Clinics, care homes and schools want to disinfect rooms with UV-C light between uses, with nobody inside. They need an autonomous UV-C disinfection robot. A cleaner wheels it in and starts it; it finds its own way, passes slowly along the furniture and puts its lamps out when someone comes near. It works indoors and is wiped with disinfectant. The buyer sells cleaning equipment from a catalogue and wants customers to change tubes themselves.

The maker builds cleaning machines from sheet metal and formed plastics. No single mould may cost more than €25,000.

| Need | Target or limit |
|---|---|
| Volume | 300 a year |
| Works cost | €8,000 at most |
| Plan; height | 600 x 600 mm; 1,800 mm |
| Mass | 85 kg at most |
| Lamps | 36 W T8 germicidal tubes, G13 caps, 1,199 mm between cap faces (IEC 60081) |
| Lamp power | at least 180 W, equal to left and right |
| Lit height | 0.45 to 1.4 m above the floor |
| Speed with lamps lit | 0.05 m/s |
| Work on one charge | 6 h at 290 W, 25 V supply |
| Recharge | within 8 h from the buyer's charger, 29.4 V and 12.5 A |
| Ramp | 1:12, climbed, and held with power off |
| Push on the handle | 150 N forward without overturning, also against a sill |
| Touching furniture ahead or behind | sensed at 25 N or less |
| Foot on the lower edge | 400 N without lasting bend |
| Stair edge | stops with all wheels on the floor |
| Emergency stop | cuts drive and lamps even if one contact fails |
| Flat battery | can still be pushed away by hand |

---

**What the tubes decide**

A tube of 1,199 mm can't lie across a 600 mm plan, so the tubes stand upright. Five give 180 W, but the two sides must be equal, so there are six: 6 x 36 = 216 W. I could ring them round a thin mast and light every direction, but then screen, handle and sensors would stand in the beam. Instead a flat-sided column carries three tubes to the left and three to the right. The ends stay dark for screen, handle and camera. The lamp windows run from 387 to 1,545 mm above the floor.

A clear pane in front would be easy to wipe, but ordinary plastics and window glass stop UV-C. The guard is therefore a honeycomb laser-cut from 3 mm S355: webs of 2.5 at a pitch of 43.5 leave (41/43.5)² = 89% open in the full cells. The glass lies about 18 mm behind it.

**Turning between beds**

Driven wheels at the back with a single caster in front would need no suspension. With that axle 190 mm behind the middle, though, the front corner sweeps a circle of about 960 mm. With the axle in the middle the circle is about 630 mm, so the driven wheels stand there, with four casters round them.

Six wheels on an uneven floor need springs, or the driven pair hangs. Each wheel sits on a milled 6061 arm, pivoted 200 mm ahead of the axle and 119 mm above the floor. Driving forward adds 119/200 = 0.6 of the pull to the wheel's load; reversing takes as much away. A spring of about 160 N, with the weight of wheel and arm, puts some 195 N on each tyre, about half the robot in all. The wheel can fall 12 mm and rise 20. At the foot of a 1:12 ramp it falls 8.4.

**A motor inside the wheel**

The ramp asks 751 N x sin 4.76° = 62 N, or 2.6 N m a wheel. Between the frame beside the battery and the tyre lie 76 mm, and the suspension arm takes 25 of them, which leaves too little for an inline gearmotor. A gearless hub motor fits inside the 165 mm wheel and gives 6 N m rated and 16 peak. At 0.05 m/s it turns at only 6 rpm, so it has an absolute encoder and a servo driver. A spring-applied brake of 4 N m sits under each hub cap; the pair holds 2 x 4/0.0825 = 97 N.

The axle is C45, 17 mm with a 9 mm bore for the leads. Take half the robot's weight on one wheel, 375 N, with 220 N sideways at the floor. That bends the axle with 32 N m at the arm's keyway, about 95 MPa. Two 6003 bearings carry the wheel. Rim, cover and stator carrier are turned from 6061, which needs no casting mould at 600 of each a year.

**A tall robot and a hand on the grip**

The grip is a short loop with its top bar 860 mm up, so 150 N there makes 129 N m. The battery, 14.6 kg, stands on the 6 mm base plate, and the lamp ballasts hang on the rear uprights, where their weight works against the push. The front swivels stand 207 mm ahead of the axle, as far as the bumper lets the casters swing. A bay in the bumper's carrier passes each caster's head.

The column is four 30 x 30 aluminium profiles. Even if the two rear ones took this push alone, each would see 47 N m at its foot, about 19 MPa in the profile and 3 kN on its M8 screw.

**Touch, edges and feet**

A rubber rim in four lengths goes round the base. The front and rear lengths slide 4 mm on six guides each. Two springs return each one with 11 to 19 N, and two inductive switches see it move, so that a hit on either corner trips one. The side lengths are fixed. Carriers of 5 mm (ends) and 6 mm (sides) S235 lie under the rubber, to take a foot; with 1 mm less, either could pass yield.

A photoelectric sensor in each corner leans 20° and looks at the floor 229 mm from the axle. The front casters, trailing, touch at 192. Just after reversing, though, they still point outward and touch at 222, so a sensor that looked at 215 would see the edge too late.

**Power and stopping**

Seven lithium cells in series charge to 29.4 V, which suits the given charger. Eight strings would give 69 Ah, just short of 6 h, so there are nine, with 78 Ah.

Drives and lamps each have two relays in series. Each of the stop button's two contacts feeds one relay of both pairs, so either contact alone cuts drives and lamps. That also closes the brakes, so a small NiMH battery of its own lifts them while a button is held. With both brakes drawing 32 W it lasts 19 Wh/32 W = 0.6 h.

A motion sensor on each of the column's four sides cuts the lamps. On the screen's side the display fills the top, so the sensor sits between stop button and grip.

**Covers for 300 a year**

An injection mould for a column cover 1,190 mm tall would break the €25,000 limit. The large covers are thermoformed, mostly from PC-ABS, and routed to shape. Only smaller pieces with bosses or pockets, such as the screen's fascia, are injection-moulded. Most of the structure is laser-cut and bent sheet, as press tools spread over 300 robots a year would eat into the €8,000.

The lamps shine on the shoulder and the lamp frames, so these are painted against UV-C. The lamp frames also warm up; thick foam tape holds them and shears as they grow, with 1.2 mm of room at each end. A tray under each lamp shelf keeps disinfectant that runs down the reflectors off the power board.

**Leads**

The motor's and brake's leads run down a slot in the stator carrier, and leave with the encoder's through the axle. A nylon elbow turns them upward, and they flex only in a slack loop above it. The column's leads climb between the two reflectors, out of the light. Those of the motion sensors, upper sonar, stop and buttons unplug at seven keyed couplings in the top plate.

**Building and servicing**

The hub motors are built first, then hung in the base plate with the casters. Bumpers and battery follow, then the deck with electronics and uprights, which closes the wheel springs. Reflectors, lamp shelves and covers come next, tubes, guards and top cap last. To change tubes, the customer takes off the top cap (four screws) and two guard screws a side, unplugs the frame's motion sensor, lifts the guard 14 mm and draws it away with its frame.

**Check against the brief**

| Target | Verdict |
|---|---|
| 300 a year; mould limit | no large cover needs an injection mould; moulds not costed |
| €8,000 | not costed; formed covers, laser-cut sheet and bought units serve it |
| Plan, height | met: 534 x 540, 1,610 mm |
| 85 kg | met: 77 kg |
| Tubes, lamp power, lit height | met: six T8 tubes, 216 W, 387 to 1,545 mm |
| 0.05 m/s | met; the drivers hold the motors to it |
| 6 h at 290 W | met if all 63 cells fit the pack's case, which its maker has to confirm, as front frame and inlet bracket leave it only 8 mm to lengthen: 25 V x 78 Ah = 1,950 Wh, 6.7 h, until the pack has lost a tenth with age. Eight strings would give 5.9 h and save 1.6 kg |
| Recharge in 8 h | met with the main switch off: 78/12.5 = 6.2 h, which leaves 1.8 h for the current's taper near 29.4 V |
| Ramp | met: 2.6 of 6 N m a wheel; brakes hold 97 N against 62 |
| 150 N push | not shown yet: the sum gives 153 N against a sill, but on an estimated centre of mass, see below; to be tested |
| Touch at 25 N | to be tested: springs 19 N, sliding friction extra; if that takes more than 6 N, the springs must be softer |
| Foot of 400 N | to be tested: between two guides the end carrier sees 85 MPa if its ends are held stiffly, and 171 if they are free; the side carrier sees 82 to 164. S235 yields at 235; an end carrier of 4 mm would see up to 171 x (5/4)² = 267. The rim lies outside the guides, so a foot also twists the carriers, which is still to be worked out |
| Stair edge | to be tested: 37 mm of lead, but only 229 - 222 = 7 just after reversing, while a front caster still points outward. The robot has to react within 40 ms, which takes 2 mm, and to slow at 0.5 m/s² or more, which takes 0.05²/(2 x 0.5) m = 2.5 mm |
| Emergency stop | met: if one contact sticks, the other still opens a relay in each pair |
| Flat battery | met for about half an hour, with one hand on the button |
| Lamps out near people | to be tested all round: four motion sensors, one to each side, cut the lamps |
| Wiping | to be tested |

The push is the tightest need. I estimate the centre of mass 397 mm up and 13 behind the axle. With the front casters chocked, the weight resists with 751 x 0.205 = 154 N m. The wheel springs then tilt the robot 3.6° and shorten the lever to 0.18 m, which leaves 135 N m, and lift the grip by 25 mm. A grip with its top bar at 1.21 m would suit a tall cleaner better, but there the robot would overturn at 109 N. Front wheels about 60 mm further out would cure that, but take the base to the plan limit and cost turning room. A counterweight in the tail would need some 12 kg, past the 85 kg. So the grip is short and low instead, with its top bar at 0.86 m: 135/0.885 = 153 N. That is only 2% above the 150, and the robot could fall on someone, so the centre of mass has to be measured and a tilt test has to confirm it before release. If it falls short, the front casters must move out.

Before you can sell the robot, the other tests in the table must be passed too, and the pack's maker must confirm the ninth string. Robot and moulds must also be costed against the €8,000 and the €25,000.

design.py (build123d, millimetres) builds the pieces and their assembly, and ends with product, the parts list, where each made piece names the folder of its shop programs. Its other words: bodies: what moves as one, the first standing still; joins: how the copies of a body hold; joints: a tree, each at 0 in the pose drawn; holds_by: the pair that keeps a setting, or hand, or load; stops: copies that meet at the end of a range; rolls: how it runs on the floor; springs: their two ends; cables: drawn only; order: each copy with the way it comes from, and how far; show: about six seconds of the product at work; along: threaded on before the wire is fixed; yearly: how many are made in a year; spec: the ratings, loads, sizes and flows of such a product; drives: what moves each axis. Part 1 of 4:

FILE: design.py
"""Autonomous UV-C disinfection robot: a two-wheel base under a fixed column with six germicidal tubes.

The screen faces -y and the lidar +y. Covers and plates have their origin on the floor, on the column's axis.
"""

import math
from functools import cache

from build123d import *


# Skin of the base
HEIGHT = 1610
WALL, SEAM, BOND = 3, 1, 0.1  # formed wall, gap between covers, glue line
BASE_HALF, BASE_TAPER = 250.5, 2  # half width at the bumper, and the lean of the walls
BASE_CORNER, BASE_FLAT = 127, 133  # centre of the corner arcs; half width less their radius
BUMPER_Z, BUMPER_TOP = 60, 84
SHELL_Z, BAND_Z, SKIRT_Z, COLLAR_Z, SEAM_Z = 85, 227, 235, 261, 416
PANEL_Y, COLLAR_R = 126, 16
PANEL_SCREW_Z, PANEL_SCREW_PITCH, PANEL_SCREW_TURN = 162, 108, 4.5
BAND_HALF, BAND_W = 236, 16
SLIT_Z, SLIT_H, SLIT_END, SLIT_BACK, SLIT_BOW = 183.5, 51, 147, 166, 1525
SONAR_Z, SONAR_PITCH, SONAR_D, SLEEVE_D = 196, 26, 16, 19
LOW_SONAR_Z, LOW_SONAR_TURN, HIGH_SONAR_Z = 117, 4, 990
SONAR_FACE, SONAR_EAR, MOUNT, MOUNT_SCREWS = 12, 1.6, (63, 29, 2), 55  # depth of a sonar's board, and the mount that it is screwed to
FLAP_Z, FLAP_W, FLAP_H, FLAP_R = 164, 44, 36, 5
FLAP_LAP, FLAP_LIP, FLAP_BEAD, FLAP_PULL = 2, 1.2, 0.8, 25  # its lip over the opening, its bead behind it, and how far it comes out
TAIL_X, TAIL_Z, TAIL_D, TAIL_HOLE, TAIL_BARB = 10, 151.5, 3.5, 4, 5.5  # the flap's tether
# The shoulder's flare as Bezier spans of (half width, height), from the skirt to the column; the skirt's crease keeps a forming radius
FLARE = [[(244, 269), (243.8, 274.5), (238, 276.3)], [(238, 276.3), (216, 283), (192, 287), (188.5, 333)], [(188.5, 333), (187.3, 348.5), (185.8, 425)]]
CAMERA_WINDOW = dict(half=85, tip=408, end=305, r=60, sag=4, heel=20)
POD_FOOT, POD_LEAN, CAMERA_RISE, CAMERA_SCREWS = (221, 305), 21, 40, 45

# Skin of the column: an oval, sliced flat on both sides and scooped for fascia and grip
COLUMN = (186, 241, 36, 99, 140)  # half width, half depth, centre and radius of the corner arcs
CAP_T = 3
CAP_Z = HEIGHT - CAP_T
COVER_TOP = CAP_Z - 0.2
FRAME_X, FRAME_WALL, SILL_Z, SILL_R = 155, 2.5, 394, 72
FRAME_OUTLINE = dict(half=171, tip=335, end=COVER_TOP, r=48, sag=6)
FRAME_GROWTH = 1.2  # room at each end for 25 K of lamp heat
FRAME_EDGE = FRAME_OUTLINE | dict(tip=FRAME_OUTLINE["tip"] + FRAME_GROWTH, end=COVER_TOP - FRAME_GROWTH)
WINDOW_W, WINDOW_H, WINDOW_R, WINDOW_Z = 256, 1158, 36, 966
LAND_X, LAND_W = 138.5, 7
CELL_PITCH, CELL_WEB, CELL_TOP = 43.5, 2.5, 1520  # slivers of cells at the window's edge stay uncut
SCOOP_Y, SCOOP_R, SCOOP_RUN = 214, 95, 66
FASCIA = dict(half=115, tip=1324, end=HEIGHT + 10, r=58, sag=5)
RECESS = dict(half=115, tip=873, end=692, r=58, sag=5, heel=5)  # heel: the router leaves a radius
POCKET = dict(half=96, tip=851, end=694, r=48, sag=4)
POCKET_R = 28
LINER_WALL, DRAFT, LAP, POD_LAP, FIT = 2.5, 1, 9, 6.5, 0.3  # mouldings, their flanges behind a cover and their play in it
GRIP_W, GRIP_BAR, GRIP_Y, GRIP_T, GRIP_EDGE, GRIP_THREAD = 112, 24, 218, 21, 4, 12
SCREEN_W, SCREEN_H, SCREEN_Z = 172, 106, 1506
BEZEL_W, BEZEL_H, BEZEL_Z = 210, 162, 1501
BUTTON_Z, BUTTON_PITCH, BUTTON_HOLE = 1366, 50, 16.2
STOP_Z, STOP_HOLE, STOP_TRAVEL = 1273, 22.3, 4  # hole to IEC 60947-5-1
SPEAKER_Z, SPEAKER_D, ROSETTE_RAYS, ROSETTE_RADII, ROSETTE_HOLE = 526, 50, 9, (7, 11.5, 16), 2.5
DOME_Z, REAR_DOME_Z, DOME_D, PILOT_D, PILOT_OFF = 1585, 1180, 21, 8, 30
DOME_MOUNT, DOME_BODY, DOME_BACK = 12.5, (46, 22, 8), -14  # from the dome to the middle of its mount, and the sensor's case

# Lamps: T8 tubes with G13 caps, IEC 60081
TUBE_L, TUBE_D, PIN_PITCH, TUBE_PITCH, TUBE_X = 1199, 26, 12.7, 80, 100
HOLDER_H, HOLDER_HOLE, HOLDER_KEY = 14.5, 20, (13, 4)  # the key's reach and width
TUBE_PLAY = 1  # under the upper holders; the longest tube is 0.4 over
TUBE_Z = WINDOW_Z - TUBE_PLAY
SHELF_Z, TOP_Z = TUBE_Z - TUBE_L / 2 - HOLDER_H, WINDOW_Z + TUBE_L / 2 + HOLDER_H

# Column frame
SHEET, THICK = 2, 3  # the two usual sheets
UPRIGHT, UPRIGHT_X, UPRIGHT_Y, UPRIGHT_CORE, END_THREAD, SIDE_THREAD = 30, 113, 153, 6.8, 24, 12.5
FACE_X, FACE_Y = UPRIGHT_X + UPRIGHT / 2, UPRIGHT_Y + UPRIGHT / 2
SHELF_ROW, REFLECTOR_ROWS, RAIL_ROWS = 335, (435, 1545), (585, 855, 1240, 1510)
BALLAST_ROWS, GRIP_ROWS = (REFLECTOR_ROWS[0], RAIL_ROWS[0]), (655, 891)
ROW_EDGE = 15
REFLECTOR_T, REFLECTOR_X, REFLECTOR_BACK, REFLECTOR_MOUTH = 1, 76, 95, 134
RAIL_T, RAIL_NORMAL, RAIL_LEG, RAIL_EDGE = 1.5, 40, 25, 136
RAIL_TAPE_T, RAIL_TAPE_W = 1.6, 15  # foam tape, which shears as a cover grows and shrinks along its rail
GUARD_T, GUARD_HALF, GUARD_EAR, GUARD_Z, GUARD_TOP = 3, 140, (166, 42), 372, 1566
STUD_NECK, STUD_HEAD, STUD_L, STUD_PLAY, GUARD_LIFT = 8, 16, 5.6, 0.6, 14
KEYHOLE_SNUG, KEYHOLE_WIDE, KEYHOLE_ENTRY, KEYHOLE_OVER = 8.4, 11, 19.4, 1.5  # the slots that locate, those that only retain, the way in, and the room over a neck
TAPE, TAPE_Y = (2.3, 6, 1080), 132.5
GUARD_X = LAND_X - FRAME_WALL - TAPE[0]
GUARD_SCREW, GUARD_HOLE, GUARD_WASHER = (115, 118), 7, (12, 1)
TRAY_X, TRAY, TRAY_RIM, TRAY_DEPTH, TRAY_WALL, TRAY_DRAFT, TRAY_SCREW = 92, (56, 236), (68, 272), 13.5, 2.5, 5, 128  # under each lamp shelf
CAP_SCREW, CAP_SINK = (70, 150), 6.8
GRIP_POSTS = [(s * (GRIP_W - GRIP_BAR) / 2, z) for s in (1, -1) for z in (706, 811)]
BALLAST_PITCH, BALLAST_SPAN, BALLAST_Z = 46, 200, 480
COUPLING, COUPLING_ABOVE, COUPLING_BELOW = (12, 8), 8, 16  # in the top plate, where the covers' and frames' leads are unplugged
COUPLINGS = {"right dome": (50, 25), "left dome": (-50, 25), "front dome": (-30, 50), "high sonar": (30, 50), "stop": (-30, -50), "buttons": (30, -50), "rear dome": (-50, -25)}
SCREEN_EARS = (140, 140)

# Running gear
WHEEL_D, TYRE_W, TRACK = 165, 43, 402
TOP_SPEED = 50
AXLE_Z = WHEEL_D / 2  # the sprung wheels stand on the floor; unloaded they hang 12 lower
CASTER_D, CASTER_W, FORK_W, CASTER_X = 75, 35, 64, 137
CASTER_Y = (207, -195)  # the swivels; the front pair stands as far out as the bumper allows, against a push on the grip, and all four wheels are swung inward
TRAIL, CASTER_CROWN, CASTER_HEAD = 15, 1, 56  # the fork's head is round where it passes the bumper's carrier
STEM_D, STEM_L, STEM_HOLE, STEM_HEX = 10, 15, 10.5, (46, 4)  # a caster's threaded stem, its hole to ISO 273, and the hexagon that seats on the base plate
RIM_D, HUB_CAP_D, HUB_CAP_Z = 132, 106, 35
# Inside the hub motor, measured outward from the tyre's middle
RIM_BORE, COVER_T, COVER_PCD, COVER_SCREWS, COVER_THREAD, COVER_FACE = 116, 4, 124, 6, 8, -14.5
STACK_Z, STACK_L, STATOR_BORE = -8, 20, 56
AXLE_D, AXLE_MID_D, AXLE_COLLAR, AXLE_BORE, AXLE_END = 17, 20, 22, 9, -74
BEARING_D, BEARING_W, BALL_D, BEARING_Z = 35, 10, 4.8, (-27.5, 21)  # bearing 6003
BEARING_SEAT, BEARING_JOURNAL, BEARING_RELIEF = BEARING_D - 0.02, AXLE_D - 0.01, 30  # N7 for the rings that turn, g6 for those that stand
CIRCLIP_T, CIRCLIP_BACK, CIRCLIP_LUG, CIRCLIP_EYE, CIRCLIP_GROOVE = 1.5, 3.4, 5.4, 2.5, (37, 1.6)  # DIN 472, at the inner bearing
CIRCLIP_Z = BEARING_Z[0] + BEARING_W
WAVE_GAP, WAVE_T, WAVE_PRESSED = 1, 0.3, 0.2  # the outer bearing floats on a wave washer
AXLE_SLIP, AXLE_PRESS, AXLE_THREAD, SPACER_BORE = AXLE_D - 0.04, AXLE_MID_D + 0.04, (16, 1.5), 17.5
CARRIER_Z, CARRIER_L = 0, 16
KEY_W, KEY_L, KEY_SUNK, KEYWAY_OVER = 5, 14, 3, 2.3  # parallel key, DIN 6885
LEAD_SLOT_Z, LEAD_SLOT_L, LEAD_SLOT_W, BORE_END = -7.25, 12.5, 7, -2
LEAD_WAY_W, LEAD_WAY_R = 9, 14.5  # along the stator carrier, under the laminations
MOUTH_D, MOUTH_L, MOUTH_CHAMFER = 11.2, 6, 0.5  # the axle's counterbore, which takes the elbow
ELBOW_D, ELBOW_R, ELBOW_COLLAR, ELBOW_TAIL, LEAD_TIE = 12, 12.5, (14, 1), 10, (2.5, 1)
BRAKE_Z, BRAKE_D, BRAKE_L, BRAKE_BORE, BRAKE_FOOT, BRAKE_PCD, BRAKE_ROOM = CARRIER_Z + CARRIER_L, 80, 15, 50, 2.5, 32, (84, 32)
DISC_Z, DISC_D, DISC_T, DISC_HEX, DISC_CORNER = 26, 71, 3, 41, 4
ENCODER_R, ENCODER_RING, ENCODER_GAP, ENCODER_EAR, ENCODER_SCREW, CARRIER_THREAD = 15, (50, 40, 2), 0.8, 2, (17, 11), 7
# Suspension: the arms are long, so that driving backward takes little off the wheels' load; springs of 162 N put half the weight on them
PIVOT_Y, PIVOT_Z, PIVOT_D, BUSH_D = 200, 119, 12, 14
ARM_X, ARM_T, ARM_BOSS, ARM_LUG, ARM_KNEE, ARM_NOSE, NOSE_UNDER = 155.5, 25, 14, 20, PIVOT_Y - 48, PIVOT_Y + 72, 2
ARM_SLOT, LEAD_SLOT = (23, 52, 114), (125, 42, 56)  # in the base plate: middle, width and length
BLOCK_W, BLOCK_L, BLOCK_TOP, BLOCK_SLOT, BLOCK_FLOOR, BLOCK_THREAD = 48, 56, 12, 27.4, 5, 12
BLOCK_Y, BLOCK_REBATE = BLOCK_L / 2 - BLOCK_TOP, (17, 10.5)  # the block's middle behind the pin; length and height of the rebate over a caster's nut
BLOCK_SCREWS, BLOCK_SINK = [(s * 19, y) for s in (1, -1) for y in (12, 38)], 11.4
SPRING_D, SPRING_WIRE, SPRING_COILS, SPRING_FREE = 34, 3.5, 8, 110
SEAT_T, SEAT_H, SEAT_D, SEAT_PILOT, SEAT_POST, SEAT_BORE, SEAT_FLOOR, SEAT_THREAD = 4, 29, 25, 12, 19, 10, 9, 13
BUFFER_D, BUFFER_H, BUFFER_Y, PAD_Y, PAD_H = 20, 40, 3, -56, 5
ARM_Z = ARM_X - TRACK / 2
KEY_Z = (ARM_Z, CARRIER_Z + CARRIER_L / 2)
AXLE_RELIEF = (ARM_Z - ARM_T / 2 + 0.5, ARM_Z - ARM_T / 2 + 3.5)

# Chassis
PLATE_Z, PLATE_T, DECK_T = 90, 6, 4
PLATE_TOP, DECK_Z = PLATE_Z + PLATE_T, BAND_Z - DECK_T
FRAME_H, FLANGE, FLANGE_HOLE = DECK_Z - PLATE_TOP, 30, 17
SIDE_X, SIDE_L, SIDE_NOTCH, SIDE_FEET, SIDE_HEADS = 100, 270, 84, (62, 88), (62, 120)
FRONT_Y, FRONT_L, FRONT_SCREW, FRONT_WAY = 146, 180, 72, (66, 128)
POST_W, POST_D, POST_HOLE, STRAP_GAP = 15, 40, 32, 0.3
DOWEL_D, DOWEL_L, DOWEL_AT, DOWEL_HOLE = 5, 12, 21, 9
PEG_D, PEG_L, PEG_HOLE, POST_PEG, UPRIGHT_PEG = 3, 10, (3.2, 7), 8, 11  # the dowels that keep posts and uprights from turning with their screws
PANEL_HOLE = 5
BATTERY, BATTERY_Y, CLAMP_W, CLAMP_FOOT, CLAMP_LIP, CLAMP_HOLE = (198, 290, 118), -31, 60, 25, 32, (18, 17)
FOAM, FOAM_GAP = (50, 20, 3), 2  # squeezed by a third
LIDAR_Y, LIDAR_Z, LIDAR_HOLES, LIDAR_BRACKET_SCREW = 208, 122, ((20, 20), (-20, -20)), (38, 141)
LINER_BOSSES, LINER_HALF = (36, 75), 234
INLET_Y, INLET_X, SWITCH_X, INLET_SCREW = -235, -4, 14, (32, -212)
SWITCH, SWITCH_BEZEL = (13.4, 8.8, 11), (15, 10.5, 2)
RING_T, RING_OPENING, RING_SCREW = 6, (400, 352), (112, 188)
GROMMET_HOLE, SIDE_WAY, FRONT_HOLE, REAR_HOLE, FUSE_WAY = 26, 118, (62, 129), (60, -180), (165, 143)
DECK_WAYS = [*((s * x, y) for x, y in ((SIDE_WAY, 0), FRONT_HOLE, FUSE_WAY) for s in (1, -1)), REAR_HOLE]
FUSE_BLOCK, FUSE_BLOCK_AT, FUSE_BLOCK_SPAN, FUSE_PITCH = (24, 48, 36), (208, 66), 58, 14  # under the deck, behind each side panel
RESERVE, RESERVE_AT, RESERVE_SPAN = (80, 36, 50), (154, -158), 92  # the battery that lifts the brakes
FAN_AT, FAN_HOLES, DRIVER_AT, DRIVER_SPAN = (165, -70), 50, (166, 72), 96
COMPUTER_Y, COMPUTER_HOLES = -88, (152, 80)
PORT, PORT_X, PORT_PITCH, PORT_Z = (14, 8, 7), -56, 24, (20, 32)  # two rows in the computer's rear face, with 90 of free room behind them
PORT_ROWS = (("left driver", "link", "power", "speaker", "right driver"), ("lidar", "camera", "display", "front antenna", "rear antenna"))
PORTS = {name: (PORT_X + k * PORT_PITCH, z) for z, row in zip(PORT_Z, PORT_ROWS) for k, name in enumerate(row)}
BOARD_Y, BOARD, BOARD_CORNER, BOARD_LIFT = 44, (184, 132, 1.6), 3, 10
BOARD_HOLES = [(x, y) for x in (-87, 0, 87) for y in (-61, 61)] + [(-28, -1), (28, -1)]
CLIFF_AT, CLIFF_LEAN, CLIFF_D, CLIFF_L, CLIFF_SIGHT = (202, 195), 20, 12, 45, 10
CLIFF_SLOT, CLIFF_NOSE, WEDGE_D, WEDGE_BORE, WEDGE_H = (15.5, 12.5), 12, 18, 13, 4  # its slot, its nose under the plate's middle, and the wedges under its nuts
CLEAR = {3: 3.4, 4: 4.5, 5: 5.5, 6: 6.6, 8: 9}  # clearance holes, ISO 273
CLINCH = {4: (5.4, 7.9), 5: (6.4, 8.7)}  # hole and body of self-clinching nuts
PITCH = {3: 0.5, 4: 0.7, 5: 0.8, 6: 1, 8: 1.25, 10: 1.5}

# Bumpers
BUMPER = (267, 270, 127, 130, 134)
BUMPER_SPLIT, BUMPER_TRAVEL, BUMPER_EDGE = 113, 4, 4
END_CARRIER_T, SIDE_CARRIER_T, CARRIER_INSIDE, TAB_W, TAB_FACE = 5, 6, (212, 213, 78), 110, 203
BUMPER_WALL, BUMPER_W, GUIDE_Z, GUIDE_D, GUIDE_L, GUIDE_WASHER = 7, 20, 79, 8, END_CARRIER_T + 0.7, (15, 5.3, 2)
END_GUIDES, SIDE_GUIDES = [(s * x, y) for x, y in ((60, 233), (186, 210), (226, 135)) for s in (1, -1)], [(228, 98), (228, -98)]
END_WALL, CASTER_BAY = 4.5, CASTER_HEAD + 4  # a pressed end length clears the swinging casters with its wall and the bays in its carrier
GUIDE_PLAY = (0.5, *5 * [2.5])  # the first guide locates, the others only carry
SEAT_BAR, SEAT_BAR_Y, SEAT_BAR_SCREW, SEAT_BAR_SINK = (130, 20, 30), 180, 56, (10, 10)
RETURN_X, RETURN_Z, RETURN_POCKET, PROBE_X, PROBE_THREAD = 22, 66.5, 14, 44, (8, 1)
RETURN_D, RETURN_WIRE, RETURN_COILS, RETURN_FREE = 8, 0.8, 12, 33
RETURN_Y = SEAT_BAR_Y + SEAT_BAR[1] / 2 - RETURN_POCKET
RETURN_L = TAB_FACE - RETURN_Y
TAB_Y, TAB_WIDTH, TAB_Z, TAB_HOLE, TAB_SCREW_Y = SEAT_BAR_Y + SEAT_BAR[1] / 2, 26, 37, (6, 55), 206  # bracket of the floor sensor
TAB_NOTCH, FLOOR_SENSOR_Z = (18, 3), 46.5

# Sockets of the power and safety board, from its middle
SOCKETS = {
    "battery": (0, 50), "auxiliary fuse": (0, 33), "lamp fuses": (-62, 14), "drive fuses": (62, 14),
    "left brake": (-72, -1), "release battery": (-46, -1), "left fan": (-16, -1), "computer": (0, -1), "right fan": (16, -1), "right brake": (72, -1),
    "rear left cliff": (-72, -20), "front left cliff": (-54, -20), "display": (-26, -20), "stop": (0, -20), "lidar": (26, -20), "front right cliff": (54, -20), "rear right cliff": (72, -20),
    "left sonar": (-78, -38), "front left sonar": (-64, -38), "rear left bumper": (-50, -38), "front left bumper": (-36, -38),
    "rear dome": (-20, -38), "front right bumper": (36, -38), "rear right bumper": (50, -38), "front right sonar": (64, -38), "right sonar": (78, -38),
    "link": (-70, -56), "left dome": (-50, -56), "high sonar": (-34, -56), "front dome": (-18, -56),
    "floor": (14, -56), "right dome": (28, -56), "buttons": (43, -56), "pack data": (60, -56), "rear sonar": (75, -56),
}

UP, DOWN, RIGHT, LEFT, FRONT, BACK = (0, 0, 1), (0, 0, -1), (1, 0, 0), (-1, 0, 0), (0, 1, 0), (0, -1, 0)
ON_FLOOR, HANGING = (Align.CENTER, Align.CENTER, Align.MIN), (Align.CENTER, Align.CENTER, Align.MAX)
SIDES = (1, -1)
FAR = 400


def tan(degrees):
    return math.tan(math.radians(degrees))


def polar(r, degrees):
    return Vector(r * math.cos(math.radians(degrees)), r * math.sin(math.radians(degrees)))


def corners(x, y):
    return [(i * x, j * y) for i in SIDES for j in SIDES]


def facing(at, way, across=None):
    """A place whose z points along way."""
    return Location(Plane(at, x_dir=across, z_dir=way))


# Outlines and sections


def crown_radius(half, along, across, r):
    """Radius of the arc that joins two corner arcs and reaches out to half."""
    return ((half - along) ** 2 + across**2 - r**2) / (2 * (half - along - r))


def oval_arcs(a, b, cx, cy, r):
    """Eight tangent arcs, counterclockwise from the +x side: four crowns and four corners."""
    c = Vector(cx, cy)
    u = (c - Vector(a - crown_radius(a, cx, cy, r), 0)).normalized()
    v = (c - Vector(0, b - crown_radius(b, cy, cx, r))).normalized()
    rise = [c + u * r, c + (u + v).normalized() * r, c + v * r]
    upper = [Vector(a, 0), *rise, Vector(0, b), *(Vector(-p.X, p.Y) for p in rise[::-1])]
    ring = upper + [-p for p in upper]
    return [Edge.make_three_point_arc(ring[k - 1], ring[k], ring[k + 1]) for k in range(0, 16, 2)]


def oval(sizes, inset=0):
    a, b, cx, cy, r = sizes
    return Face(Wire(oval_arcs(a - inset, b - inset, cx, cy, r - inset)))


def square(half):
    """Sizes of the base's crowned square."""
    return half, half, BASE_CORNER, BASE_CORNER, half - BASE_FLAT


def base_half(z):
    return BASE_HALF - (z - BUMPER_TOP) * tan(BASE_TAPER)


def shield(half, tip, end, r, sag, heel=0, grow=0):
    """An opening with straight sides, one square end, and a crowned end at tip."""
    way = math.copysign(1, tip - end)
    c = Vector(half - r, tip - way * (r + sag))
    u = (c - Vector(0, tip - way * crown_radius(r + sag, 0, c.X, r))).normalized()
    side, crown, foot = c + Vector(r + grow, 0), c + u * (r + grow), Vector(half + grow, end - way * grow)
    with BuildSketch() as outline:
        with BuildLine():
            Line(foot, side)
            TangentArc(side, crown, tangent=(0, way))
            mirror(about=Plane.YZ)
            ThreePointArc(crown, (0, tip + way * grow), (-crown.X, crown.Y))
            Line(foot, (-foot.X, foot.Y))
        make_face()
        if heel:
            fillet(outline.vertices().filter_by(lambda p: abs(p.Y - foot.Y) < 0.01), heel + grow)
    return outline.face()


def folded(points, t):
    """Section of a sheet along the corners of its middle plane; the inner radius is one thickness."""
    with BuildSketch() as section:
        with BuildLine():
            FilletPolyline(*points, radius=1.5 * t)
        trace(line_width=t)
    return section.face()


def turned(profile):
    """A round piece about z from its (radius, z) corners."""
    with BuildPart() as part:
        with BuildSketch(Plane.XZ):
            Polygon(*profile, align=None)
        revolve(axis=Axis.Z)
    return part.part


def tapped(d, depth):
    """A blind thread below z = 0, with its run-out and the drill's point."""
    core, floor = (d - PITCH[d]) / 2, depth + 3 * PITCH[d]
    return turned([(0, 1), (d / 2, 1), (d / 2, -depth), (core, -depth), (core, -floor), (0, -floor - core / tan(59))])


def drilled(d, depth):
    """A blind hole below z = 0, with the drill's point."""
    return turned([(0, 1), (d / 2, 1), (d / 2, -depth), (0, -depth - d / 2 / tan(59))])


def prism(face, axis, start, stop):
    """An outline drawn across x or y, with z as its height, from start to stop along that axis."""
    plane = Plane.YZ.offset(start) if axis == "x" else Plane.XZ.offset(-start)
    return Solid.extrude(plane * face, Vector(RIGHT if axis == "x" else FRONT) * (stop - start))


def pierced(wall, holes):
    """A cover with its holes, given as (diameter, places)."""
    with BuildPart() as part:
        add(wall)
        for d, places in holes:
            with Locations(*places):
                Hole(d / 2, 2 * WALL)
    return part.part


def funnel(outline, floor):
    """An outline at the product's +y end, which narrows by the draft down to the floor."""
    mouth = FLARE[0][0][0]
    return Solid.extrude_taper(Plane.XZ.offset(-mouth) * outline, (0, floor - mouth, 0), DRAFT)


# The bodies that the covers are cut from


def base_body(inset, z0, z1):
    return Solid.extrude_taper(Pos(0, 0, z0) * oval(square(base_half(z0)), inset), (0, 0, z1 - z0), BASE_TAPER)


def column_body(inset, z0, z1):
    return Solid.extrude(Pos(0, 0, z0) * oval(COLUMN, inset), (0, 0, z1 - z0))


def beyond(y):
    """All that lies further forward than y."""
    return Solid.make_box(2 * FAR, FAR, HEIGHT + FAR, Plane((-FAR, y, -FAR / 2)))


def flare_ring(p):
    """Points and tangents round the shoulder where its half width and height are p; the base's square blends into the column's oval."""
    wide, low = FLARE[0][0]
    share, rise = (p.X - COLUMN[0]) / (wide - COLUMN[0]), (p.Y - low) / (SEAM_Z - low)
    _, depth, cx, cy, r = (c + (b - c) * share for b, c in zip(square(wide), COLUMN))
    drafted = wide + (COLUMN[1] - wide) * rise
    sizes = square(p.X) if share >= 1 else (p.X, drafted, cx, cy + drafted - depth, r)
    return [(arc @ (k / 6) + Vector(0, 0, p.Y), arc % (k / 6)) for arc in oval_arcs(*sizes) for k in range(6)]


def flare_section(span, step, inset):
    """A section of the shoulder's skin, moved in along the skin's normals."""
    here, above = flare_ring(span @ step), flare_ring(span @ step + (span % step) * 0.01)
    points = [p - along.cross(q - p).normalized() * inset for (p, along), (q, _) in zip(here, above)]
    return Wire([Edge.make_spline(points, periodic=True, parameters=list(range(len(points) + 1)))])


@cache
def flare_skin(inset):
    low = SKIRT_Z - 25
    spans = [Edge.make_line((base_half(low), low), FLARE[0][0]), *(Edge.make_bezier(*span) for span in FLARE)]
    last, faces = flare_section(spans[0], 0, inset), []
    for span, count in zip(spans, (1, 4, 6, 3)):
        sections = [last, *(flare_section(span, (k + 1) / count, inset) for k in range(count))]
        last = sections[-1]
        faces += Shell.make_loft(sections).faces()
    return Shell(faces)


def shoulder_body(inset, z0, z1):
    block = Solid.make_box(2 * FAR, 2 * FAR, z1 - z0, Plane((-FAR, -FAR, z0)))
    return min(block.split(flare_skin(inset), Keep.ALL), key=lambda piece: piece.volume)


def scoop(outline, inset=0):
    """What a flat slice that curves out toward the outline's tip takes off the column's end."""
    way = math.copysign(1, outline["tip"] - outline["end"])
    centre, end = Vector(SCOOP_Y + SCOOP_R, outline["tip"] - way * SCOOP_RUN), outline["end"] + way * (FIT - 0.1 - inset)
    start, stop = centre + polar(SCOOP_R + inset, 180), centre + polar(SCOOP_R + inset, 180 - way * 60)
    with BuildSketch() as section:
        with BuildLine():
            Polyline(start, (start.X, end), (stop.X, end - way * (stop.X - start.X) * tan(DRAFT)), stop)
            TangentArc(start, stop, tangent=(0, way))
        make_face()
    return prism(section.face(), "x", -FAR, FAR)


def frame_body(inset, margin):
    """What lies behind the lamp frame's face: the flat slice with its flared foot, less the bevel round the window."""
    centre = Vector(FRAME_X + SILL_R, SILL_Z)
    start, stop = centre + polar(SILL_R + inset, 180), centre + polar(SILL_R + inset, 245)
    back, top, low = LAND_X - margin, COVER_TOP + margin, FRAME_OUTLINE["tip"] - margin
    with BuildPart() as body:
        with BuildSketch(Plane.XZ):
            with BuildLine():
                Polyline(start, (start.X, top), (back, top), (back, low), (stop.X, low), stop)
                TangentArc(start, stop, tangent=(0, -1))
            make_face()
        extrude(amount=FRAME_OUTLINE["half"] + margin, both=True)
        for rise in (0, SILL_R):
            with BuildSketch(Plane.YZ.offset(LAND_X - inset + rise)):
                with Locations((0, WINDOW_Z)):
                    grow = LAND_W + rise + inset * tan(22.5)
                    RectangleRounded(WINDOW_W + 2 * grow, WINDOW_H + 2 * grow, WINDOW_R + grow)
        loft(ruled=True, mode=Mode.SUBTRACT)
        face = body.faces().filter_by(Plane.YZ).filter_by(lambda f: abs(f.center().X - start.X) < 0.01)[0]
        fillet(face.edges().filter_by(lambda e: max(abs(v.Y) for v in e.vertices()) < FRAME_OUTLINE["half"] and e.center().Z > SILL_Z + 1), 2 * FRAME_WALL - inset)
    return body.part


def on_base(face, z, turn=0, inset=0):
    """A place on the base's wall, z outward. face: 0 the right side, 90 the front; turn: along its crown."""
    crown = crown_radius(base_half(z), BASE_CORNER, BASE_CORNER, base_half(z) - BASE_FLAT)
    return Rot(0, 0, face) * Pos(base_half(z) - crown, 0, z) * Rot(0, 0, turn) * Pos(crown, 0, 0) * Rot(0, -BASE_TAPER, 0) * Location(Plane.YZ) * Pos(0, 0, -inset)


def on_column(z, inset=0):
    """A place on the middle of the column's +y end, z outward."""
    return facing((0, COLUMN[1] - inset, z), FRONT, LEFT)


def on_frame(side):
    """The motion sensor's place on a lamp frame at +x; side: where its pilot lamp lies along y."""
    return facing((FRAME_X, 0, DOME_Z), RIGHT, (0, side, 0))


def button_places():
    lean = math.degrees(math.asin((FASCIA["tip"] + SCOOP_RUN - BUTTON_Z) / SCOOP_R))
    y = SCOOP_Y + SCOOP_R - polar(SCOOP_R, lean).X
    return [facing((k * BUTTON_PITCH, y, BUTTON_Z), (0, 1, tan(lean)), LEFT) for k in (-1, 0, 1)]


def sonar_holes(place):
    return [place * Pos(s * SONAR_PITCH / 2, 0) for s in SIDES]


TURNED = Rot(0, 0, 180)
BOTH_WAYS = [Pos(), TURNED]
LOW_SONARS = [on_base(90, LOW_SONAR_Z, s * LOW_SONAR_TURN) * Rot(0, 0, 90) for s in SIDES]
POD_FLOOR = facing((0, *POD_FOOT), (0, 1, tan(POD_LEAN)), LEFT)
CAMERA_AT = POD_FLOOR * Pos(0, CAMERA_RISE)
PANEL_SEATS = [on_base(face, PANEL_SCREW_Z, s * PANEL_SCREW_TURN) * Rot(0, 0, 90 - 90 * s) for face in (0, 180) for s in SIDES]
PANEL_HOLES = [seat * Pos(0, s * PANEL_SCREW_PITCH / 2) for seat in PANEL_SEATS for s in SIDES]
POST_INSET = WALL + STRAP_GAP + SHEET
POSTS = [on_base(face, PLATE_TOP, s * PANEL_SCREW_TURN) * Location(Plane.YZ).inverse() * Rot(0, BASE_TAPER, 0) * Pos(-POST_INSET, 0, 0) for face in (0, 180) for s in SIDES]
POST_ENDS = [(post * Pos(-POST_HOLE, 0)).position for post in POSTS], [(post * Pos(-POST_HOLE - FRAME_H * tan(BASE_TAPER), 0)).position for post in POSTS]
DOWEL_SEAT = Pos(-DOWEL_AT - FRAME_H * tan(BASE_TAPER), 0, FRAME_H)
DOWELS = [post * DOWEL_SEAT for post in POSTS[::2]]
UPRIGHTS = [Pos(i * UPRIGHT_X, j * UPRIGHT_Y) * Rot(0, 0, 90 * k) for k, (i, j) in enumerate(((1, 1), (-1, 1), (-1, -1), (1, -1)))]
POST_PEG_SEAT, UPRIGHT_PEG_SEATS = facing((-POST_PEG, 0, 0), DOWN), [facing((s * UPRIGHT_PEG, 0, BAND_Z), DOWN) for s in SIDES]
PLATE_PEGS = [post * POST_PEG_SEAT * Pos(0, 0, PLATE_T) for post in POSTS]
DECK_PEGS = [upright * seat * Pos(0, 0, DECK_T) for upright in UPRIGHTS for seat in UPRIGHT_PEG_SEATS]
CASTERS = [Pos(s * CASTER_X, y, PLATE_Z) * Rot(0, 0, 180 * (y > 0)) for y in CASTER_Y for s in SIDES]
CLIFFS = [Pos(x, y, PLATE_Z + PLATE_T / 2) * Rot(0, 0, 180 * (y < 0)) * Rot(CLIFF_LEAN, 0, 0) for x, y in corners(*CLIFF_AT)]
HUBS = [facing((s * TRACK / 2, 0, AXLE_Z), (s, 0, 0), UP) for s in SIDES]
PIVOTS = [Pos(s * ARM_X, PIVOT_Y, PIVOT_Z) * TURNED for s in SIDES]
TUBES = [(s * TUBE_X, k * TUBE_PITCH) for s in SIDES for k in (-1, 0, 1)]

# Screws through the base plate and the deck, as (x, y)
FOOT_SCREWS = [p for y in SIDE_FEET for p in corners(SIDE_X + FLANGE_HOLE, y)] + [(s * FRONT_SCREW, FRONT_Y + FLANGE_HOLE) for s in SIDES]
DECK_SCREWS = [p for y in SIDE_HEADS for p in corners(SIDE_X + FLANGE_HOLE, y)] + FOOT_SCREWS[-2:]
PIVOT_SCREWS = [pivot * facing((*p, PLATE_Z - PIVOT_Z), DOWN) for pivot in PIVOTS for p in BLOCK_SCREWS]
CLAMP_SCREWS = [(x, BATTERY_Y + y) for x, y in corners(CLAMP_HOLE[0], BATTERY[1] / 2 + CLAMP_HOLE[1])]
INLET_SCREWS = [(s * INLET_SCREW[0], INLET_SCREW[1]) for s in SIDES]
TAB_SCREWS = [(s * TAB_HOLE[0], TAB_SCREW_Y) for s in SIDES]
END_GUIDE_SCREWS, SIDE_GUIDE_SCREWS = ([(s * x, s * y) for s in SIDES for x, y in guides] for guides in (END_GUIDES, SIDE_GUIDES))
FAN_SCREWS = [(s * FAN_AT[0] + x / 2, FAN_AT[1] + y / 2) for s in SIDES for x, y in corners(FAN_HOLES, FAN_HOLES)]
UNIT_SCREWS = [(s * DRIVER_AT[0], DRIVER_AT[1] + k * DRIVER_SPAN / 2) for s in SIDES for k in SIDES] + [(x / 2, COMPUTER_Y + y / 2) for x, y in corners(*COMPUTER_HOLES)]
BOARD_SCREWS = [(x, BOARD_Y + y) for x, y in BOARD_HOLES]
FUSE_BLOCK_SCREWS = [(s * FUSE_BLOCK_AT[0], FUSE_BLOCK_AT[1] + k * FUSE_BLOCK_SPAN / 2) for s in SIDES for k in SIDES]
RESERVE_SCREWS = [(RESERVE_AT[0] + s * RESERVE_SPAN / 2, RESERVE_AT[1]) for s in SIDES]


# Chassis


def base_plate_blank():
    with BuildPart() as part:
        with BuildSketch(Plane.XY.offset(PLATE_Z)):
            add(oval(square(base_half(PLATE_TOP)), WALL + SEAM))
            for s in SIDES:
                with Locations((s * (TRACK / 2 + 23), 0)):
                    RectangleRounded(100, WHEEL_D + 11, 12, mode=Mode.SUBTRACT)
                with Locations((s * (ARM_X + 2), ARM_SLOT[0])):
                    RectangleRounded(*ARM_SLOT[1:], 6, mode=Mode.SUBTRACT)
                with Locations((s * LEAD_SLOT[0], 0)):
                    RectangleRounded(*LEAD_SLOT[1:], 6, mode=Mode.SUBTRACT)
            with Locations(*((p.position.X, p.position.Y) for p in LOW_SONARS)):
                RectangleRounded(MOUNT[1] + 5, 42, 4, mode=Mode.SUBTRACT)
            with Locations(*corners(*CLIFF_AT)):
                SlotOverall(*CLIFF_SLOT, rotation=90, mode=Mode.SUBTRACT)
            for d, places in {
                CLEAR[5]: FOOT_SCREWS,
                CLEAR[6]: POST_ENDS[0],
                STEM_HOLE: [place.position for place in CASTERS],
                5: CLAMP_SCREWS + INLET_SCREWS + END_GUIDE_SCREWS + SIDE_GUIDE_SCREWS + corners(SEAT_BAR_SCREW, SEAT_BAR_Y),
                4: RESERVE_SCREWS,
                3: TAB_SCREWS,
            }.items():
                with Locations(*((*p,)[:2] for p in places)):
                    Circle(d / 2, mode=Mode.SUBTRACT)
        extrude(amount=PLATE_T)
    return part.part


def make_base_plate():
    """Carries the running gear; wheels and swing arms pass through its sides. The pivot blocks' screws are sunk, as the casters lie over them."""
    with BuildPart() as part:
        add(base_plate_blank())
        with Locations(*PIVOT_SCREWS):
            CounterSinkHole(CLEAR[5] / 2, BLOCK_SINK / 2, PLATE_T, 90)
        with Locations(*PLATE_PEGS):
            Hole(PEG_D / 2, PLATE_T)
    return part.part


def deck_blank():
    with BuildPart() as part:
        with BuildSketch(Plane.XY.offset(DECK_Z)):
            add(oval(square(base_half(BAND_Z)), WALL + 0.3))
            for d, places in {
                CLEAR[5]: DECK_SCREWS,
                CLEAR[6]: POST_ENDS[1] + [(s * ARM_X, BUFFER_Y) for s in SIDES],
                CLEAR[8]: corners(UPRIGHT_X, UPRIGHT_Y),
                DOWEL_D + FIT: [place.position for place in DOWELS],
                GROMMET_HOLE: DECK_WAYS,
                FAN_HOLES + 6: [(s * FAN_AT[0], FAN_AT[1]) for s in SIDES],
                4: FAN_SCREWS + UNIT_SCREWS + FUSE_BLOCK_SCREWS + corners(*RING_SCREW),
                3: BOARD_SCREWS,
            }.items():
                with Locations(*((*p,)[:2] for p in places)):
                    Circle(d / 2, mode=Mode.SUBTRACT)
        extrude(amount=DECK_T)
    return part.part


def make_deck():
    """Carries the column and the electronics; its rim is the floor of the band's groove."""
    with BuildPart() as part:
        add(deck_blank())
        with Locations(*DECK_PEGS):
            Hole(PEG_D / 2, DECK_T)
    return part.part


def channel():
    """Section of the frames between base plate and deck."""
    t = THICK / 2
    return folded([(FLANGE, t), (t, t), (t, FRAME_H - t), (FLANGE, FRAME_H - t)], THICK)


def make_side_frame():
    """Stands beside the battery; the notches in its flanges let the motor leads climb."""
    with BuildPart() as part:
        add(prism(channel(), "y", -SIDE_L / 2, SIDE_L / 2))
        with BuildSketch(Plane.YZ):
            with Locations((0, 0), (0, FRAME_H)):
                RectangleRounded(SIDE_NOTCH, 28, 4)
            with Locations(*((s * SIDE_L / 3, FRAME_H / 2) for s in SIDES)):
                RectangleRounded(50, 70, 12)
        extrude(amount=FLANGE, mode=Mode.SUBTRACT)
        for z, rows in ((0, SIDE_FEET), (FRAME_H, SIDE_HEADS)):
            with Locations(*((FLANGE_HOLE, s * y, z) for s in SIDES for y in rows)):
                Hole(CLINCH[5][0] / 2, THICK)
    return part.part


def make_front_frame():
    """Braces the base across, and carries lidar and slit liner."""
    with BuildPart() as part:
        add(prism(channel(), "x", -FRONT_L / 2, FRONT_L / 2))
        with Locations(*((s * FRONT_SCREW, FLANGE_HOLE, z) for s in SIDES for z in (0, FRAME_H))):
            Hole(CLINCH[5][0] / 2, THICK)
        with BuildSketch(Plane.XZ):
            for d, (x, z) in ((GROMMET_HOLE, FRONT_WAY), (3, LIDAR_BRACKET_SCREW), *((3.8, (x, SLIT_Z)) for x in LINER_BOSSES)):
                with Locations((x, z - PLATE_TOP), (-x, z - PLATE_TOP)):
                    Circle(d / 2)
        extrude(amount=-THICK, mode=Mode.SUBTRACT)
    return part.part


POST_THREADS = [  # size, depth and places
    (6, 14, [facing((-POST_HOLE, 0, 0), DOWN), Pos(-POST_HOLE - FRAME_H * tan(BASE_TAPER), 0, FRAME_H)]),
    (4, 13, [POSTS[0].inverse() * place * Pos(0, 0, -POST_INSET) for place in PANEL_HOLES[:2]]),
]


def make_post():
    """A leaning bar between base plate and deck, which takes a side panel's screws. Its foot stands on a dowel, and two of the four carry the deck's."""
    lean, r, core, floor = FRAME_H * tan(BASE_TAPER), DOWEL_D / 2, DOWEL_D / 2 - 0.1, DOWEL_HOLE + 0.5
    with BuildPart() as part:
        with BuildSketch(Plane.XZ):
            Polygon((0, 0), (-lean, FRAME_H), (-lean - POST_D, FRAME_H), (-POST_D, 0), align=None)
        extrude(amount=POST_W / 2, both=True)
        for d, depth, places in POST_THREADS:
            with Locations(*places):
                add(tapped(d, depth), mode=Mode.SUBTRACT)
        with Locations(DOWEL_SEAT):
            add(turned([(0, 0), (r, 0), (r, -DOWEL_HOLE), (core, -DOWEL_HOLE), (core, -floor), (0, -floor - core / tan(59))]), mode=Mode.SUBTRACT)
        with Locations(POST_PEG_SEAT):
            add(drilled(*PEG_HOLE), mode=Mode.SUBTRACT)
    return part.part


def make_battery_clamp():
    """Holds one end of the pack; with the rear clamp and the inlet bracket off, the pack slides out under the deck."""
    y, z, t = FOAM_GAP + THICK / 2, BATTERY[2] + FOAM_GAP + THICK / 2, THICK / 2
    with BuildPart() as part:
        add(prism(folded([(-CLAMP_LIP, z), (y, z), (y, t), (CLAMP_FOOT, t)], THICK), "x", -CLAMP_W / 2, CLAMP_W / 2))
        with Locations(*((s * CLAMP_HOLE[0], CLAMP_HOLE[1]) for s in SIDES)):
            Hole(CLEAR[5] / 2, THICK)
        with BuildSketch(Plane.XZ):  # way for the charge and switch leads
            with Locations((0, FLAP_Z - PLATE_TOP)):
                SlotOverall(40, 16)
        extrude(amount=CLAMP_FOOT, both=True, mode=Mode.SUBTRACT)
    return part.part


def make_lidar_bracket():
    y, z = FRONT_Y + THICK + SHEET / 2, LIDAR_Z - SHEET / 2
    x, high = LIDAR_BRACKET_SCREW
    with BuildPart() as part:
        add(prism(folded([(y, high + 9), (y, z), (LIDAR_Y + 28, z)], SHEET), "x", -x - 10, x + 10))
        with Locations(*((a, LIDAR_Y + b, z) for a, b in LIDAR_HOLES)):
            Hole(CLEAR[3] / 2, SHEET)
        with Locations(*(facing((s * x, y, high), FRONT) for s in SIDES)):
            Hole(CLEAR[3] / 2, SHEET)
    return part.part


def make_inlet_bracket():
    """Holds the main switch, the flap's tether, and the charge socket, whose nose stands so far out that the plug is gripped outside the shell."""
    y, z = INLET_Y + SHEET / 2, PLATE_TOP + SHEET / 2
    with BuildPart() as part:
        add(prism(folded([(y, FLAP_Z + FLAP_H / 2), (y, z), (INLET_SCREW[1] + 10, z)], SHEET), "x", -INLET_SCREW[0] - 10, INLET_SCREW[0] + 10))
        with Locations(*((*p, z) for p in INLET_SCREWS)):
            Hole(CLEAR[5] / 2, SHEET)
        with BuildSketch(Plane.XZ.offset(-y)):
            with Locations((INLET_X, FLAP_Z)):
                Circle(BUTTON_HOLE / 2)
            with Locations((SWITCH_X, FLAP_Z)):
                Rectangle(SWITCH[1] + 0.2, SWITCH[0] + 0.2)
            with Locations((TAIL_X, TAIL_Z)):
                Circle(TAIL_HOLE / 2)
        extrude(amount=SHEET, both=True, mode=Mode.SUBTRACT)
    return part.part


def make_floor_bracket():
    """Lies against the seat bar, which takes a knock from the front."""
    y, z, (wide, deep) = TAB_Y + THICK / 2, PLATE_Z - THICK / 2, TAB_NOTCH
    with BuildPart() as part:
        add(prism(folded([(y, TAB_Z), (y, z), (TAB_SCREW_Y + 8, z)], THICK), "x", -TAB_WIDTH / 2, TAB_WIDTH / 2))
        with Locations(*((*p, z) for p in TAB_SCREWS)):
            Hole(CLEAR[3] / 2, THICK)
        for d, high in ((5, TAB_HOLE[1]), (CLEAR[3], FLOOR_SENSOR_Z)):
            with Locations(*(facing((s * TAB_HOLE[0], y, high), FRONT) for s in SIDES)):
                Hole(d / 2, THICK)
        with BuildSketch(Plane.XZ.offset(-y)):
            with BuildLine():
                ThreePointArc((-wide / 2, TAB_Z), (0, TAB_Z + deep), (wide / 2, TAB_Z))
                Line((wide / 2, TAB_Z), (-wide / 2, TAB_Z))
            make_face()
        extrude(amount=THICK, both=True, mode=Mode.SUBTRACT)
    return part.part


def make_cliff_wedge():
    """One on each face of the base plate leans a cliff sensor; the nut bears on its square end."""
    with BuildPart() as part:
        Cylinder(WEDGE_D / 2, 2 * WEDGE_H, align=HANGING)
        Hole(WEDGE_BORE / 2)
        split(bisect_by=Plane((0, 0, -WEDGE_H), z_dir=(0, tan(CLIFF_LEAN), 1)))
    return part.part


# Bumpers


END_UNDERSIDE, SIDE_UNDERSIDE = GUIDE_Z - GUIDE_L + END_CARRIER_T + BOND / 2, GUIDE_Z + BOND / 2


def bumper_length(wall, underside, keep):
    """A length of the rubber rim: an angle whose top wall is bonded on its carrier, and stays 7 clear of the guides."""
    with BuildPart() as part:
        extrude(Pos(0, 0, BUMPER_Z) * oval(BUMPER), BUMPER_TOP - BUMPER_Z)
        fillet(part.edges().filter_by(Plane.XY), BUMPER_EDGE)
        extrude(Pos(0, 0, BUMPER_Z) * oval(BUMPER, wall), underside - BUMPER_Z, mode=Mode.SUBTRACT)
        extrude(oval(BUMPER, BUMPER_W), BUMPER_TOP, mode=Mode.SUBTRACT)
        add(keep, mode=Mode.INTERSECT)
    return part.part

def make_end_bumper():
    return bumper_length(END_WALL, END_UNDERSIDE, beyond(BUMPER_SPLIT + BUMPER_TRAVEL / 2))


def make_side_bumper():
    half = BUMPER_SPLIT - BUMPER_TRAVEL / 2 - SEAM / 2
    return bumper_length(BUMPER_WALL, SIDE_UNDERSIDE, Solid.make_box(FAR, 2 * half, FAR, Plane((0, -half, 0))))


def make_end_carrier():
    """Slides on six guides, whose slots are wide enough for a hit on one corner to turn it; its tab bears on the return springs and faces both switches."""
    t, z, (x, y, r) = END_CARRIER_T, GUIDE_Z - GUIDE_L, CARRIER_INSIDE
    with BuildPart() as part:
        with BuildSketch(Plane.XY.offset(z)):
            add(oval(BUMPER, END_WALL + BOND))
            with Locations((0, BUMPER_SPLIT + BUMPER_TRAVEL)):
                Rectangle(2 * FAR, FAR, align=(Align.CENTER, Align.MIN), mode=Mode.INTERSECT)
            RectangleRounded(2 * x, 2 * y, r, mode=Mode.SUBTRACT)
            with Locations(*((s * CASTER_X, CASTER_Y[0]) for s in SIDES)):
                SlotCenterToCenter(2 * BUMPER_TRAVEL, CASTER_BAY, rotation=90, mode=Mode.SUBTRACT)
            for (a, b), play in zip(END_GUIDES, GUIDE_PLAY):
                with Locations((a, b + BUMPER_TRAVEL / 2)):
                    RectangleRounded(GUIDE_D + play, GUIDE_D + BUMPER_TRAVEL, GUIDE_D / 2, mode=Mode.SUBTRACT)
            sight = CLIFF_AT[1] + (PLATE_Z + PLATE_T / 2 - z - t / 2) * tan(CLIFF_LEAN)
            with Locations(*((s * CLIFF_AT[0], sight + BUMPER_TRAVEL / 2) for s in SIDES)):
                SlotCenterToCenter(BUMPER_TRAVEL, CLIFF_SIGHT, rotation=90, mode=Mode.SUBTRACT)
        extrude(amount=t)
        add(prism(folded([(y + t, z + t / 2), (TAB_FACE + t / 2, z + t / 2), (TAB_FACE + t / 2, BUMPER_Z)], t), "x", -TAB_W / 2, TAB_W / 2))
    return part.part


def make_side_carrier():
    """Bridges the wheel's notch under a fixed length of the rim."""
    x, y = SIDE_GUIDES[0]
    with BuildPart() as part:
        with BuildSketch(Plane.XY.offset(GUIDE_Z - SIDE_CARRIER_T)):
            add(oval(BUMPER, BUMPER_WALL + BOND))
            with Locations((x - 10, 0)):
                Rectangle(FAR, 2 * (y + 10), align=(Align.MIN, Align.CENTER), mode=Mode.INTERSECT)
            RectangleRounded(2 * (TRACK / 2 + HUB_CAP_Z + 4), 2 * (y - 10), 10, mode=Mode.SUBTRACT)
            with Locations(*SIDE_GUIDES):
                Circle(GUIDE_D / 2 + 0.15, mode=Mode.SUBTRACT)
        extrude(amount=SIDE_CARRIER_T)
    return part.part


def make_guide():
    """A stepped spacer under the base plate; its spigot is a little longer than the sliding carrier is thick."""
    r, bore, top = 7, CLEAR[5] / 2, PLATE_Z - GUIDE_Z
    return turned([(bore, -GUIDE_L), (GUIDE_D / 2 - 0.3, -GUIDE_L), (GUIDE_D / 2, 0.3 - GUIDE_L), (GUIDE_D / 2, 0), (r, 0), (r, top), (bore, top)])


def make_seat_bar():
    """Holds a bumper's two return springs and two switches; a hit on a corner brings the tab within 1.9 of the nearer one."""
    length, depth, high = SEAT_BAR
    with BuildPart() as part:
        with Locations((0, SEAT_BAR_Y, PLATE_Z)):
            Box(length, depth, high, align=HANGING)
        with Locations(*(facing((s * SEAT_BAR_SCREW, SEAT_BAR_Y, PLATE_Z - high), DOWN) for s in SIDES)):
            CounterBoreHole(CLEAR[5] / 2, SEAT_BAR_SINK[0] / 2, SEAT_BAR_SINK[1])
        with Locations(*(facing((s * RETURN_X, RETURN_Y, RETURN_Z), FRONT) for s in SIDES)):
            Cylinder(RETURN_D / 2 + 0.5, RETURN_POCKET, align=ON_FLOOR, mode=Mode.SUBTRACT)
        with Locations(*(facing((s * PROBE_X, SEAT_BAR_Y, RETURN_Z), FRONT) for s in SIDES)):
            Hole(PROBE_THREAD[0] / 2)
    return part.part


def sleeve(outside, bore, length):
    with BuildPart() as part:
        Cylinder(outside / 2, length, align=ON_FLOOR)
        Hole(bore / 2)
    return part.part


def make_return_spring():
    return sleeve(RETURN_D, RETURN_D - 2 * RETURN_WIRE, RETURN_L)


# Suspension


ARM_AXLE, ARM_CHAMFER = Vector(PIVOT_Y, AXLE_Z - PIVOT_Z), 0.4


def make_swing_arm():
    """Swings about its origin. The lug takes the axle, the back the spring, and the nose lands on the rubber pad."""
    axle = ARM_AXLE
    low, front, nose = axle.Y - ARM_LUG, axle.X + ARM_LUG, -NOSE_UNDER
    with BuildPart() as part:
        with BuildSketch(Plane.YZ) as outline:
            with BuildLine():
                Polyline((0, -ARM_BOSS), (ARM_KNEE, -ARM_BOSS), (axle.X - 13, low), (front, low), (front, nose), (ARM_NOSE, nose), (ARM_NOSE, ARM_BOSS), (0, ARM_BOSS))
                ThreePointArc((0, ARM_BOSS), (-ARM_BOSS, 0), (0, -ARM_BOSS))
            make_face()
            for r, spots in ((ARM_LUG, [(ARM_KNEE, -ARM_BOSS), (axle.X - 13, low), (front, low)]), (8, [(front, nose)]), (2, [(ARM_NOSE, nose), (ARM_NOSE, ARM_BOSS)])):
                fillet([outline.vertices().sort_by_distance((*p, 0))[0] for p in spots], r)
        extrude(amount=ARM_T / 2, both=True)
        for d, at in ((BUSH_D, (0, 0)), (AXLE_D, (axle.X, axle.Y))):
            with Locations(*(facing((s * ARM_T / 2, *at), (s, 0, 0)) for s in SIDES)):
                CounterSinkHole(d / 2, d / 2 + ARM_CHAMFER, ARM_T, 90)
        with Locations((0, axle.X, axle.Y)):
            Box(ARM_T, KEY_W, AXLE_D / 2 + KEYWAY_OVER, align=ON_FLOOR, mode=Mode.SUBTRACT)
        with Locations((0, axle.X, ARM_BOSS)):
            add(tapped(5, SEAT_THREAD), mode=Mode.SUBTRACT)
    return part.part


def make_pivot_block():
    """The fork in which a swing arm turns; its lugs reach out over a caster's nut, and its origin lies on the pin's axis."""
    foot = PLATE_TOP - PIVOT_Z
    with BuildPart() as part:
        with Locations((0, BLOCK_Y, foot)):
            Box(BLOCK_W, BLOCK_L, BLOCK_TOP - foot, align=ON_FLOOR)
        with Locations((0, BLOCK_Y, foot + BLOCK_FLOOR)):
            Box(BLOCK_SLOT, BLOCK_L, BLOCK_W, align=ON_FLOOR, mode=Mode.SUBTRACT)
        with Locations((0, -BLOCK_TOP, foot)):
            Box(BLOCK_W, *BLOCK_REBATE, align=(Align.CENTER, Align.MIN, Align.MIN), mode=Mode.SUBTRACT)
        with Locations(facing((BLOCK_W / 2, 0, 0), RIGHT)):
            Hole(PIVOT_D / 2)
        with Locations(*(facing((*p, foot), DOWN) for p in BLOCK_SCREWS)):
            add(tapped(5, BLOCK_THREAD), mode=Mode.SUBTRACT)
    return part.part


CLIP_Z, CLIP_GROOVE, CLIP_W = -BLOCK_W - 0.2, 9, 1.15  # groove for DIN 6799


def make_pivot_pin():
    r, end, groove = PIVOT_D / 2 - 0.02, CLIP_Z - CLIP_W - 3, CLIP_GROOVE / 2
    return turned([(0, 3), (8, 3), (8, 0), (r, 0), (r, CLIP_Z), (groove, CLIP_Z), (groove, CLIP_Z - CLIP_W), (r, CLIP_Z - CLIP_W), (r, end + 0.8), (r - 0.8, end), (0, end)])


def make_spring_seat():
    """Centres the spring; its post is slim enough to tilt inside the coils, and meets the buffer at the end of the wheel's rise."""
    rim, r, post, sink, bore = SPRING_D / 2 + 1, SEAT_D / 2, SEAT_POST / 2, SEAT_BORE / 2, CLEAR[5] / 2
    return turned([
        (bore, 0), (rim, 0), (rim, SEAT_T), (r, SEAT_T), (r, SEAT_PILOT), (post, SEAT_PILOT + 5), (post, SEAT_H - 1), (post - 1, SEAT_H),
        (sink, SEAT_H), (sink, SEAT_FLOOR), (bore, SEAT_FLOOR),
    ])


SPRING_Z = PIVOT_Z + ARM_BOSS + SEAT_T


def make_wheel_spring():
    return sleeve(SPRING_D, SPRING_D - 2 * SPRING_WIRE, DECK_Z - SPRING_Z)


# Hub motor: z runs outward along the axle, and the keys lie toward +x


def axle_blank():
    (inner, outer), (start, face), bore = BEARING_Z, AXLE_RELIEF, AXLE_BORE / 2
    screw, slip, journal, press = (d / 2 for d in (AXLE_THREAD[0], AXLE_SLIP, BEARING_JOURNAL, AXLE_PRESS))
    step, collar, neck, tip = inner + BEARING_W, CARRIER_Z + CARRIER_L, outer - WAVE_GAP, outer + BEARING_W
    mouth, floor = MOUTH_D / 2, AXLE_END + MOUTH_L
    return turned([
        (bore, floor + MOUTH_CHAMFER), (bore + MOUTH_CHAMFER, floor), (mouth, floor), (mouth, AXLE_END + MOUTH_CHAMFER), (mouth + MOUTH_CHAMFER, AXLE_END),
        (screw - 1, AXLE_END), (screw, AXLE_END + 1), (screw, start), (screw - 1, start), (screw - 1, face), (screw, face), (slip, face + 0.5),
        (slip, inner - 2), (journal, inner - 1), (journal, step), (press - 0.5, step), (press, step + 0.5), (press, collar), (AXLE_COLLAR / 2, collar),
        (AXLE_COLLAR / 2, neck), (journal, neck), (journal, tip - 0.5), (journal - 0.5, tip), (0, tip), (0, BORE_END + bore / tan(59)), (bore, BORE_END),
    ])


def make_axle():
    """Hollow, for the leads; keyed to the arm and to the stator."""
    with BuildPart() as part:
        add(axle_blank())
        for d, z in zip((AXLE_D, AXLE_MID_D), KEY_Z):
            with BuildSketch(Plane.YZ.offset(d / 2 - KEY_SUNK)):
                with Locations((0, z)):
                    SlotOverall(KEY_L, KEY_W, rotation=90)
            extrude(amount=KEY_W, mode=Mode.SUBTRACT)
        with BuildSketch(Plane.YZ):
            with Locations((0, LEAD_SLOT_Z)):
                SlotOverall(LEAD_SLOT_L, LEAD_SLOT_W, rotation=90)
        extrude(amount=AXLE_MID_D, both=True, mode=Mode.SUBTRACT)
    return part.part


def make_axle_spacer():
    return sleeve(22, SPACER_BORE, BEARING_Z[0] - ARM_Z - ARM_T / 2)


ELBOW_END = facing((ELBOW_R, 0, AXLE_END - ELBOW_COLLAR[1] - ELBOW_R), RIGHT, UP)


def make_lead_elbow():
    """Lines the axle's mouth and turns the leads upward. They are tied into its open tail, so that they flex only in the loop above it."""
    (collar, high), start = ELBOW_COLLAR, AXLE_END - ELBOW_COLLAR[1]
    bore, spigot, tip = AXLE_BORE / 2, (MOUTH_D - FIT) / 2, AXLE_END + MOUTH_L - 0.3
    with BuildPart() as part:
        add(turned([(bore, start), (collar / 2, start), (collar / 2, AXLE_END), (spigot, AXLE_END), (spigot, tip), (bore, tip)]))
        with BuildSketch(Plane.XY.offset(start)):
            Circle(ELBOW_D / 2)
            Circle(bore, mode=Mode.SUBTRACT)
        revolve(axis=Axis((ELBOW_R, 0, start), BACK), revolution_arc=90)
        with Locations(ELBOW_END):
            add(turned([(bore, 0), (ELBOW_D / 2, 0), (ELBOW_D / 2, ELBOW_TAIL - high), (collar / 2, ELBOW_TAIL - high), (collar / 2, ELBOW_TAIL), (bore + 1, ELBOW_TAIL), (bore, ELBOW_TAIL - 2)]))
        with Locations(ELBOW_END * Pos(0, 0, 2)):
            Box(collar, collar, ELBOW_TAIL, align=(Align.MIN, Align.CENTER, Align.MIN), mode=Mode.SUBTRACT)
    return part.part


BRAKE_THREADS = [Pos(0, 0, BRAKE_Z) * Pos(polar(BRAKE_PCD / 2, k * 120)) for k in range(3)]
ENCODER_THREADS = [facing((ENCODER_SCREW[0], s * ENCODER_SCREW[1], CARRIER_Z), DOWN) for s in SIDES]


def stator_carrier_blank():
    r, bore, top, stop = STATOR_BORE / 2 - 0.02, AXLE_MID_D / 2, CARRIER_Z + CARRIER_L, STACK_Z + STACK_L
    return turned([
        (bore, top), (r + 2, top), (r + 2, stop), (r, stop), (r, STACK_Z + 0.5), (r - 0.5, STACK_Z), (r - 3, STACK_Z), (r - 3, CARRIER_Z), (bore, CARRIER_Z),
    ])
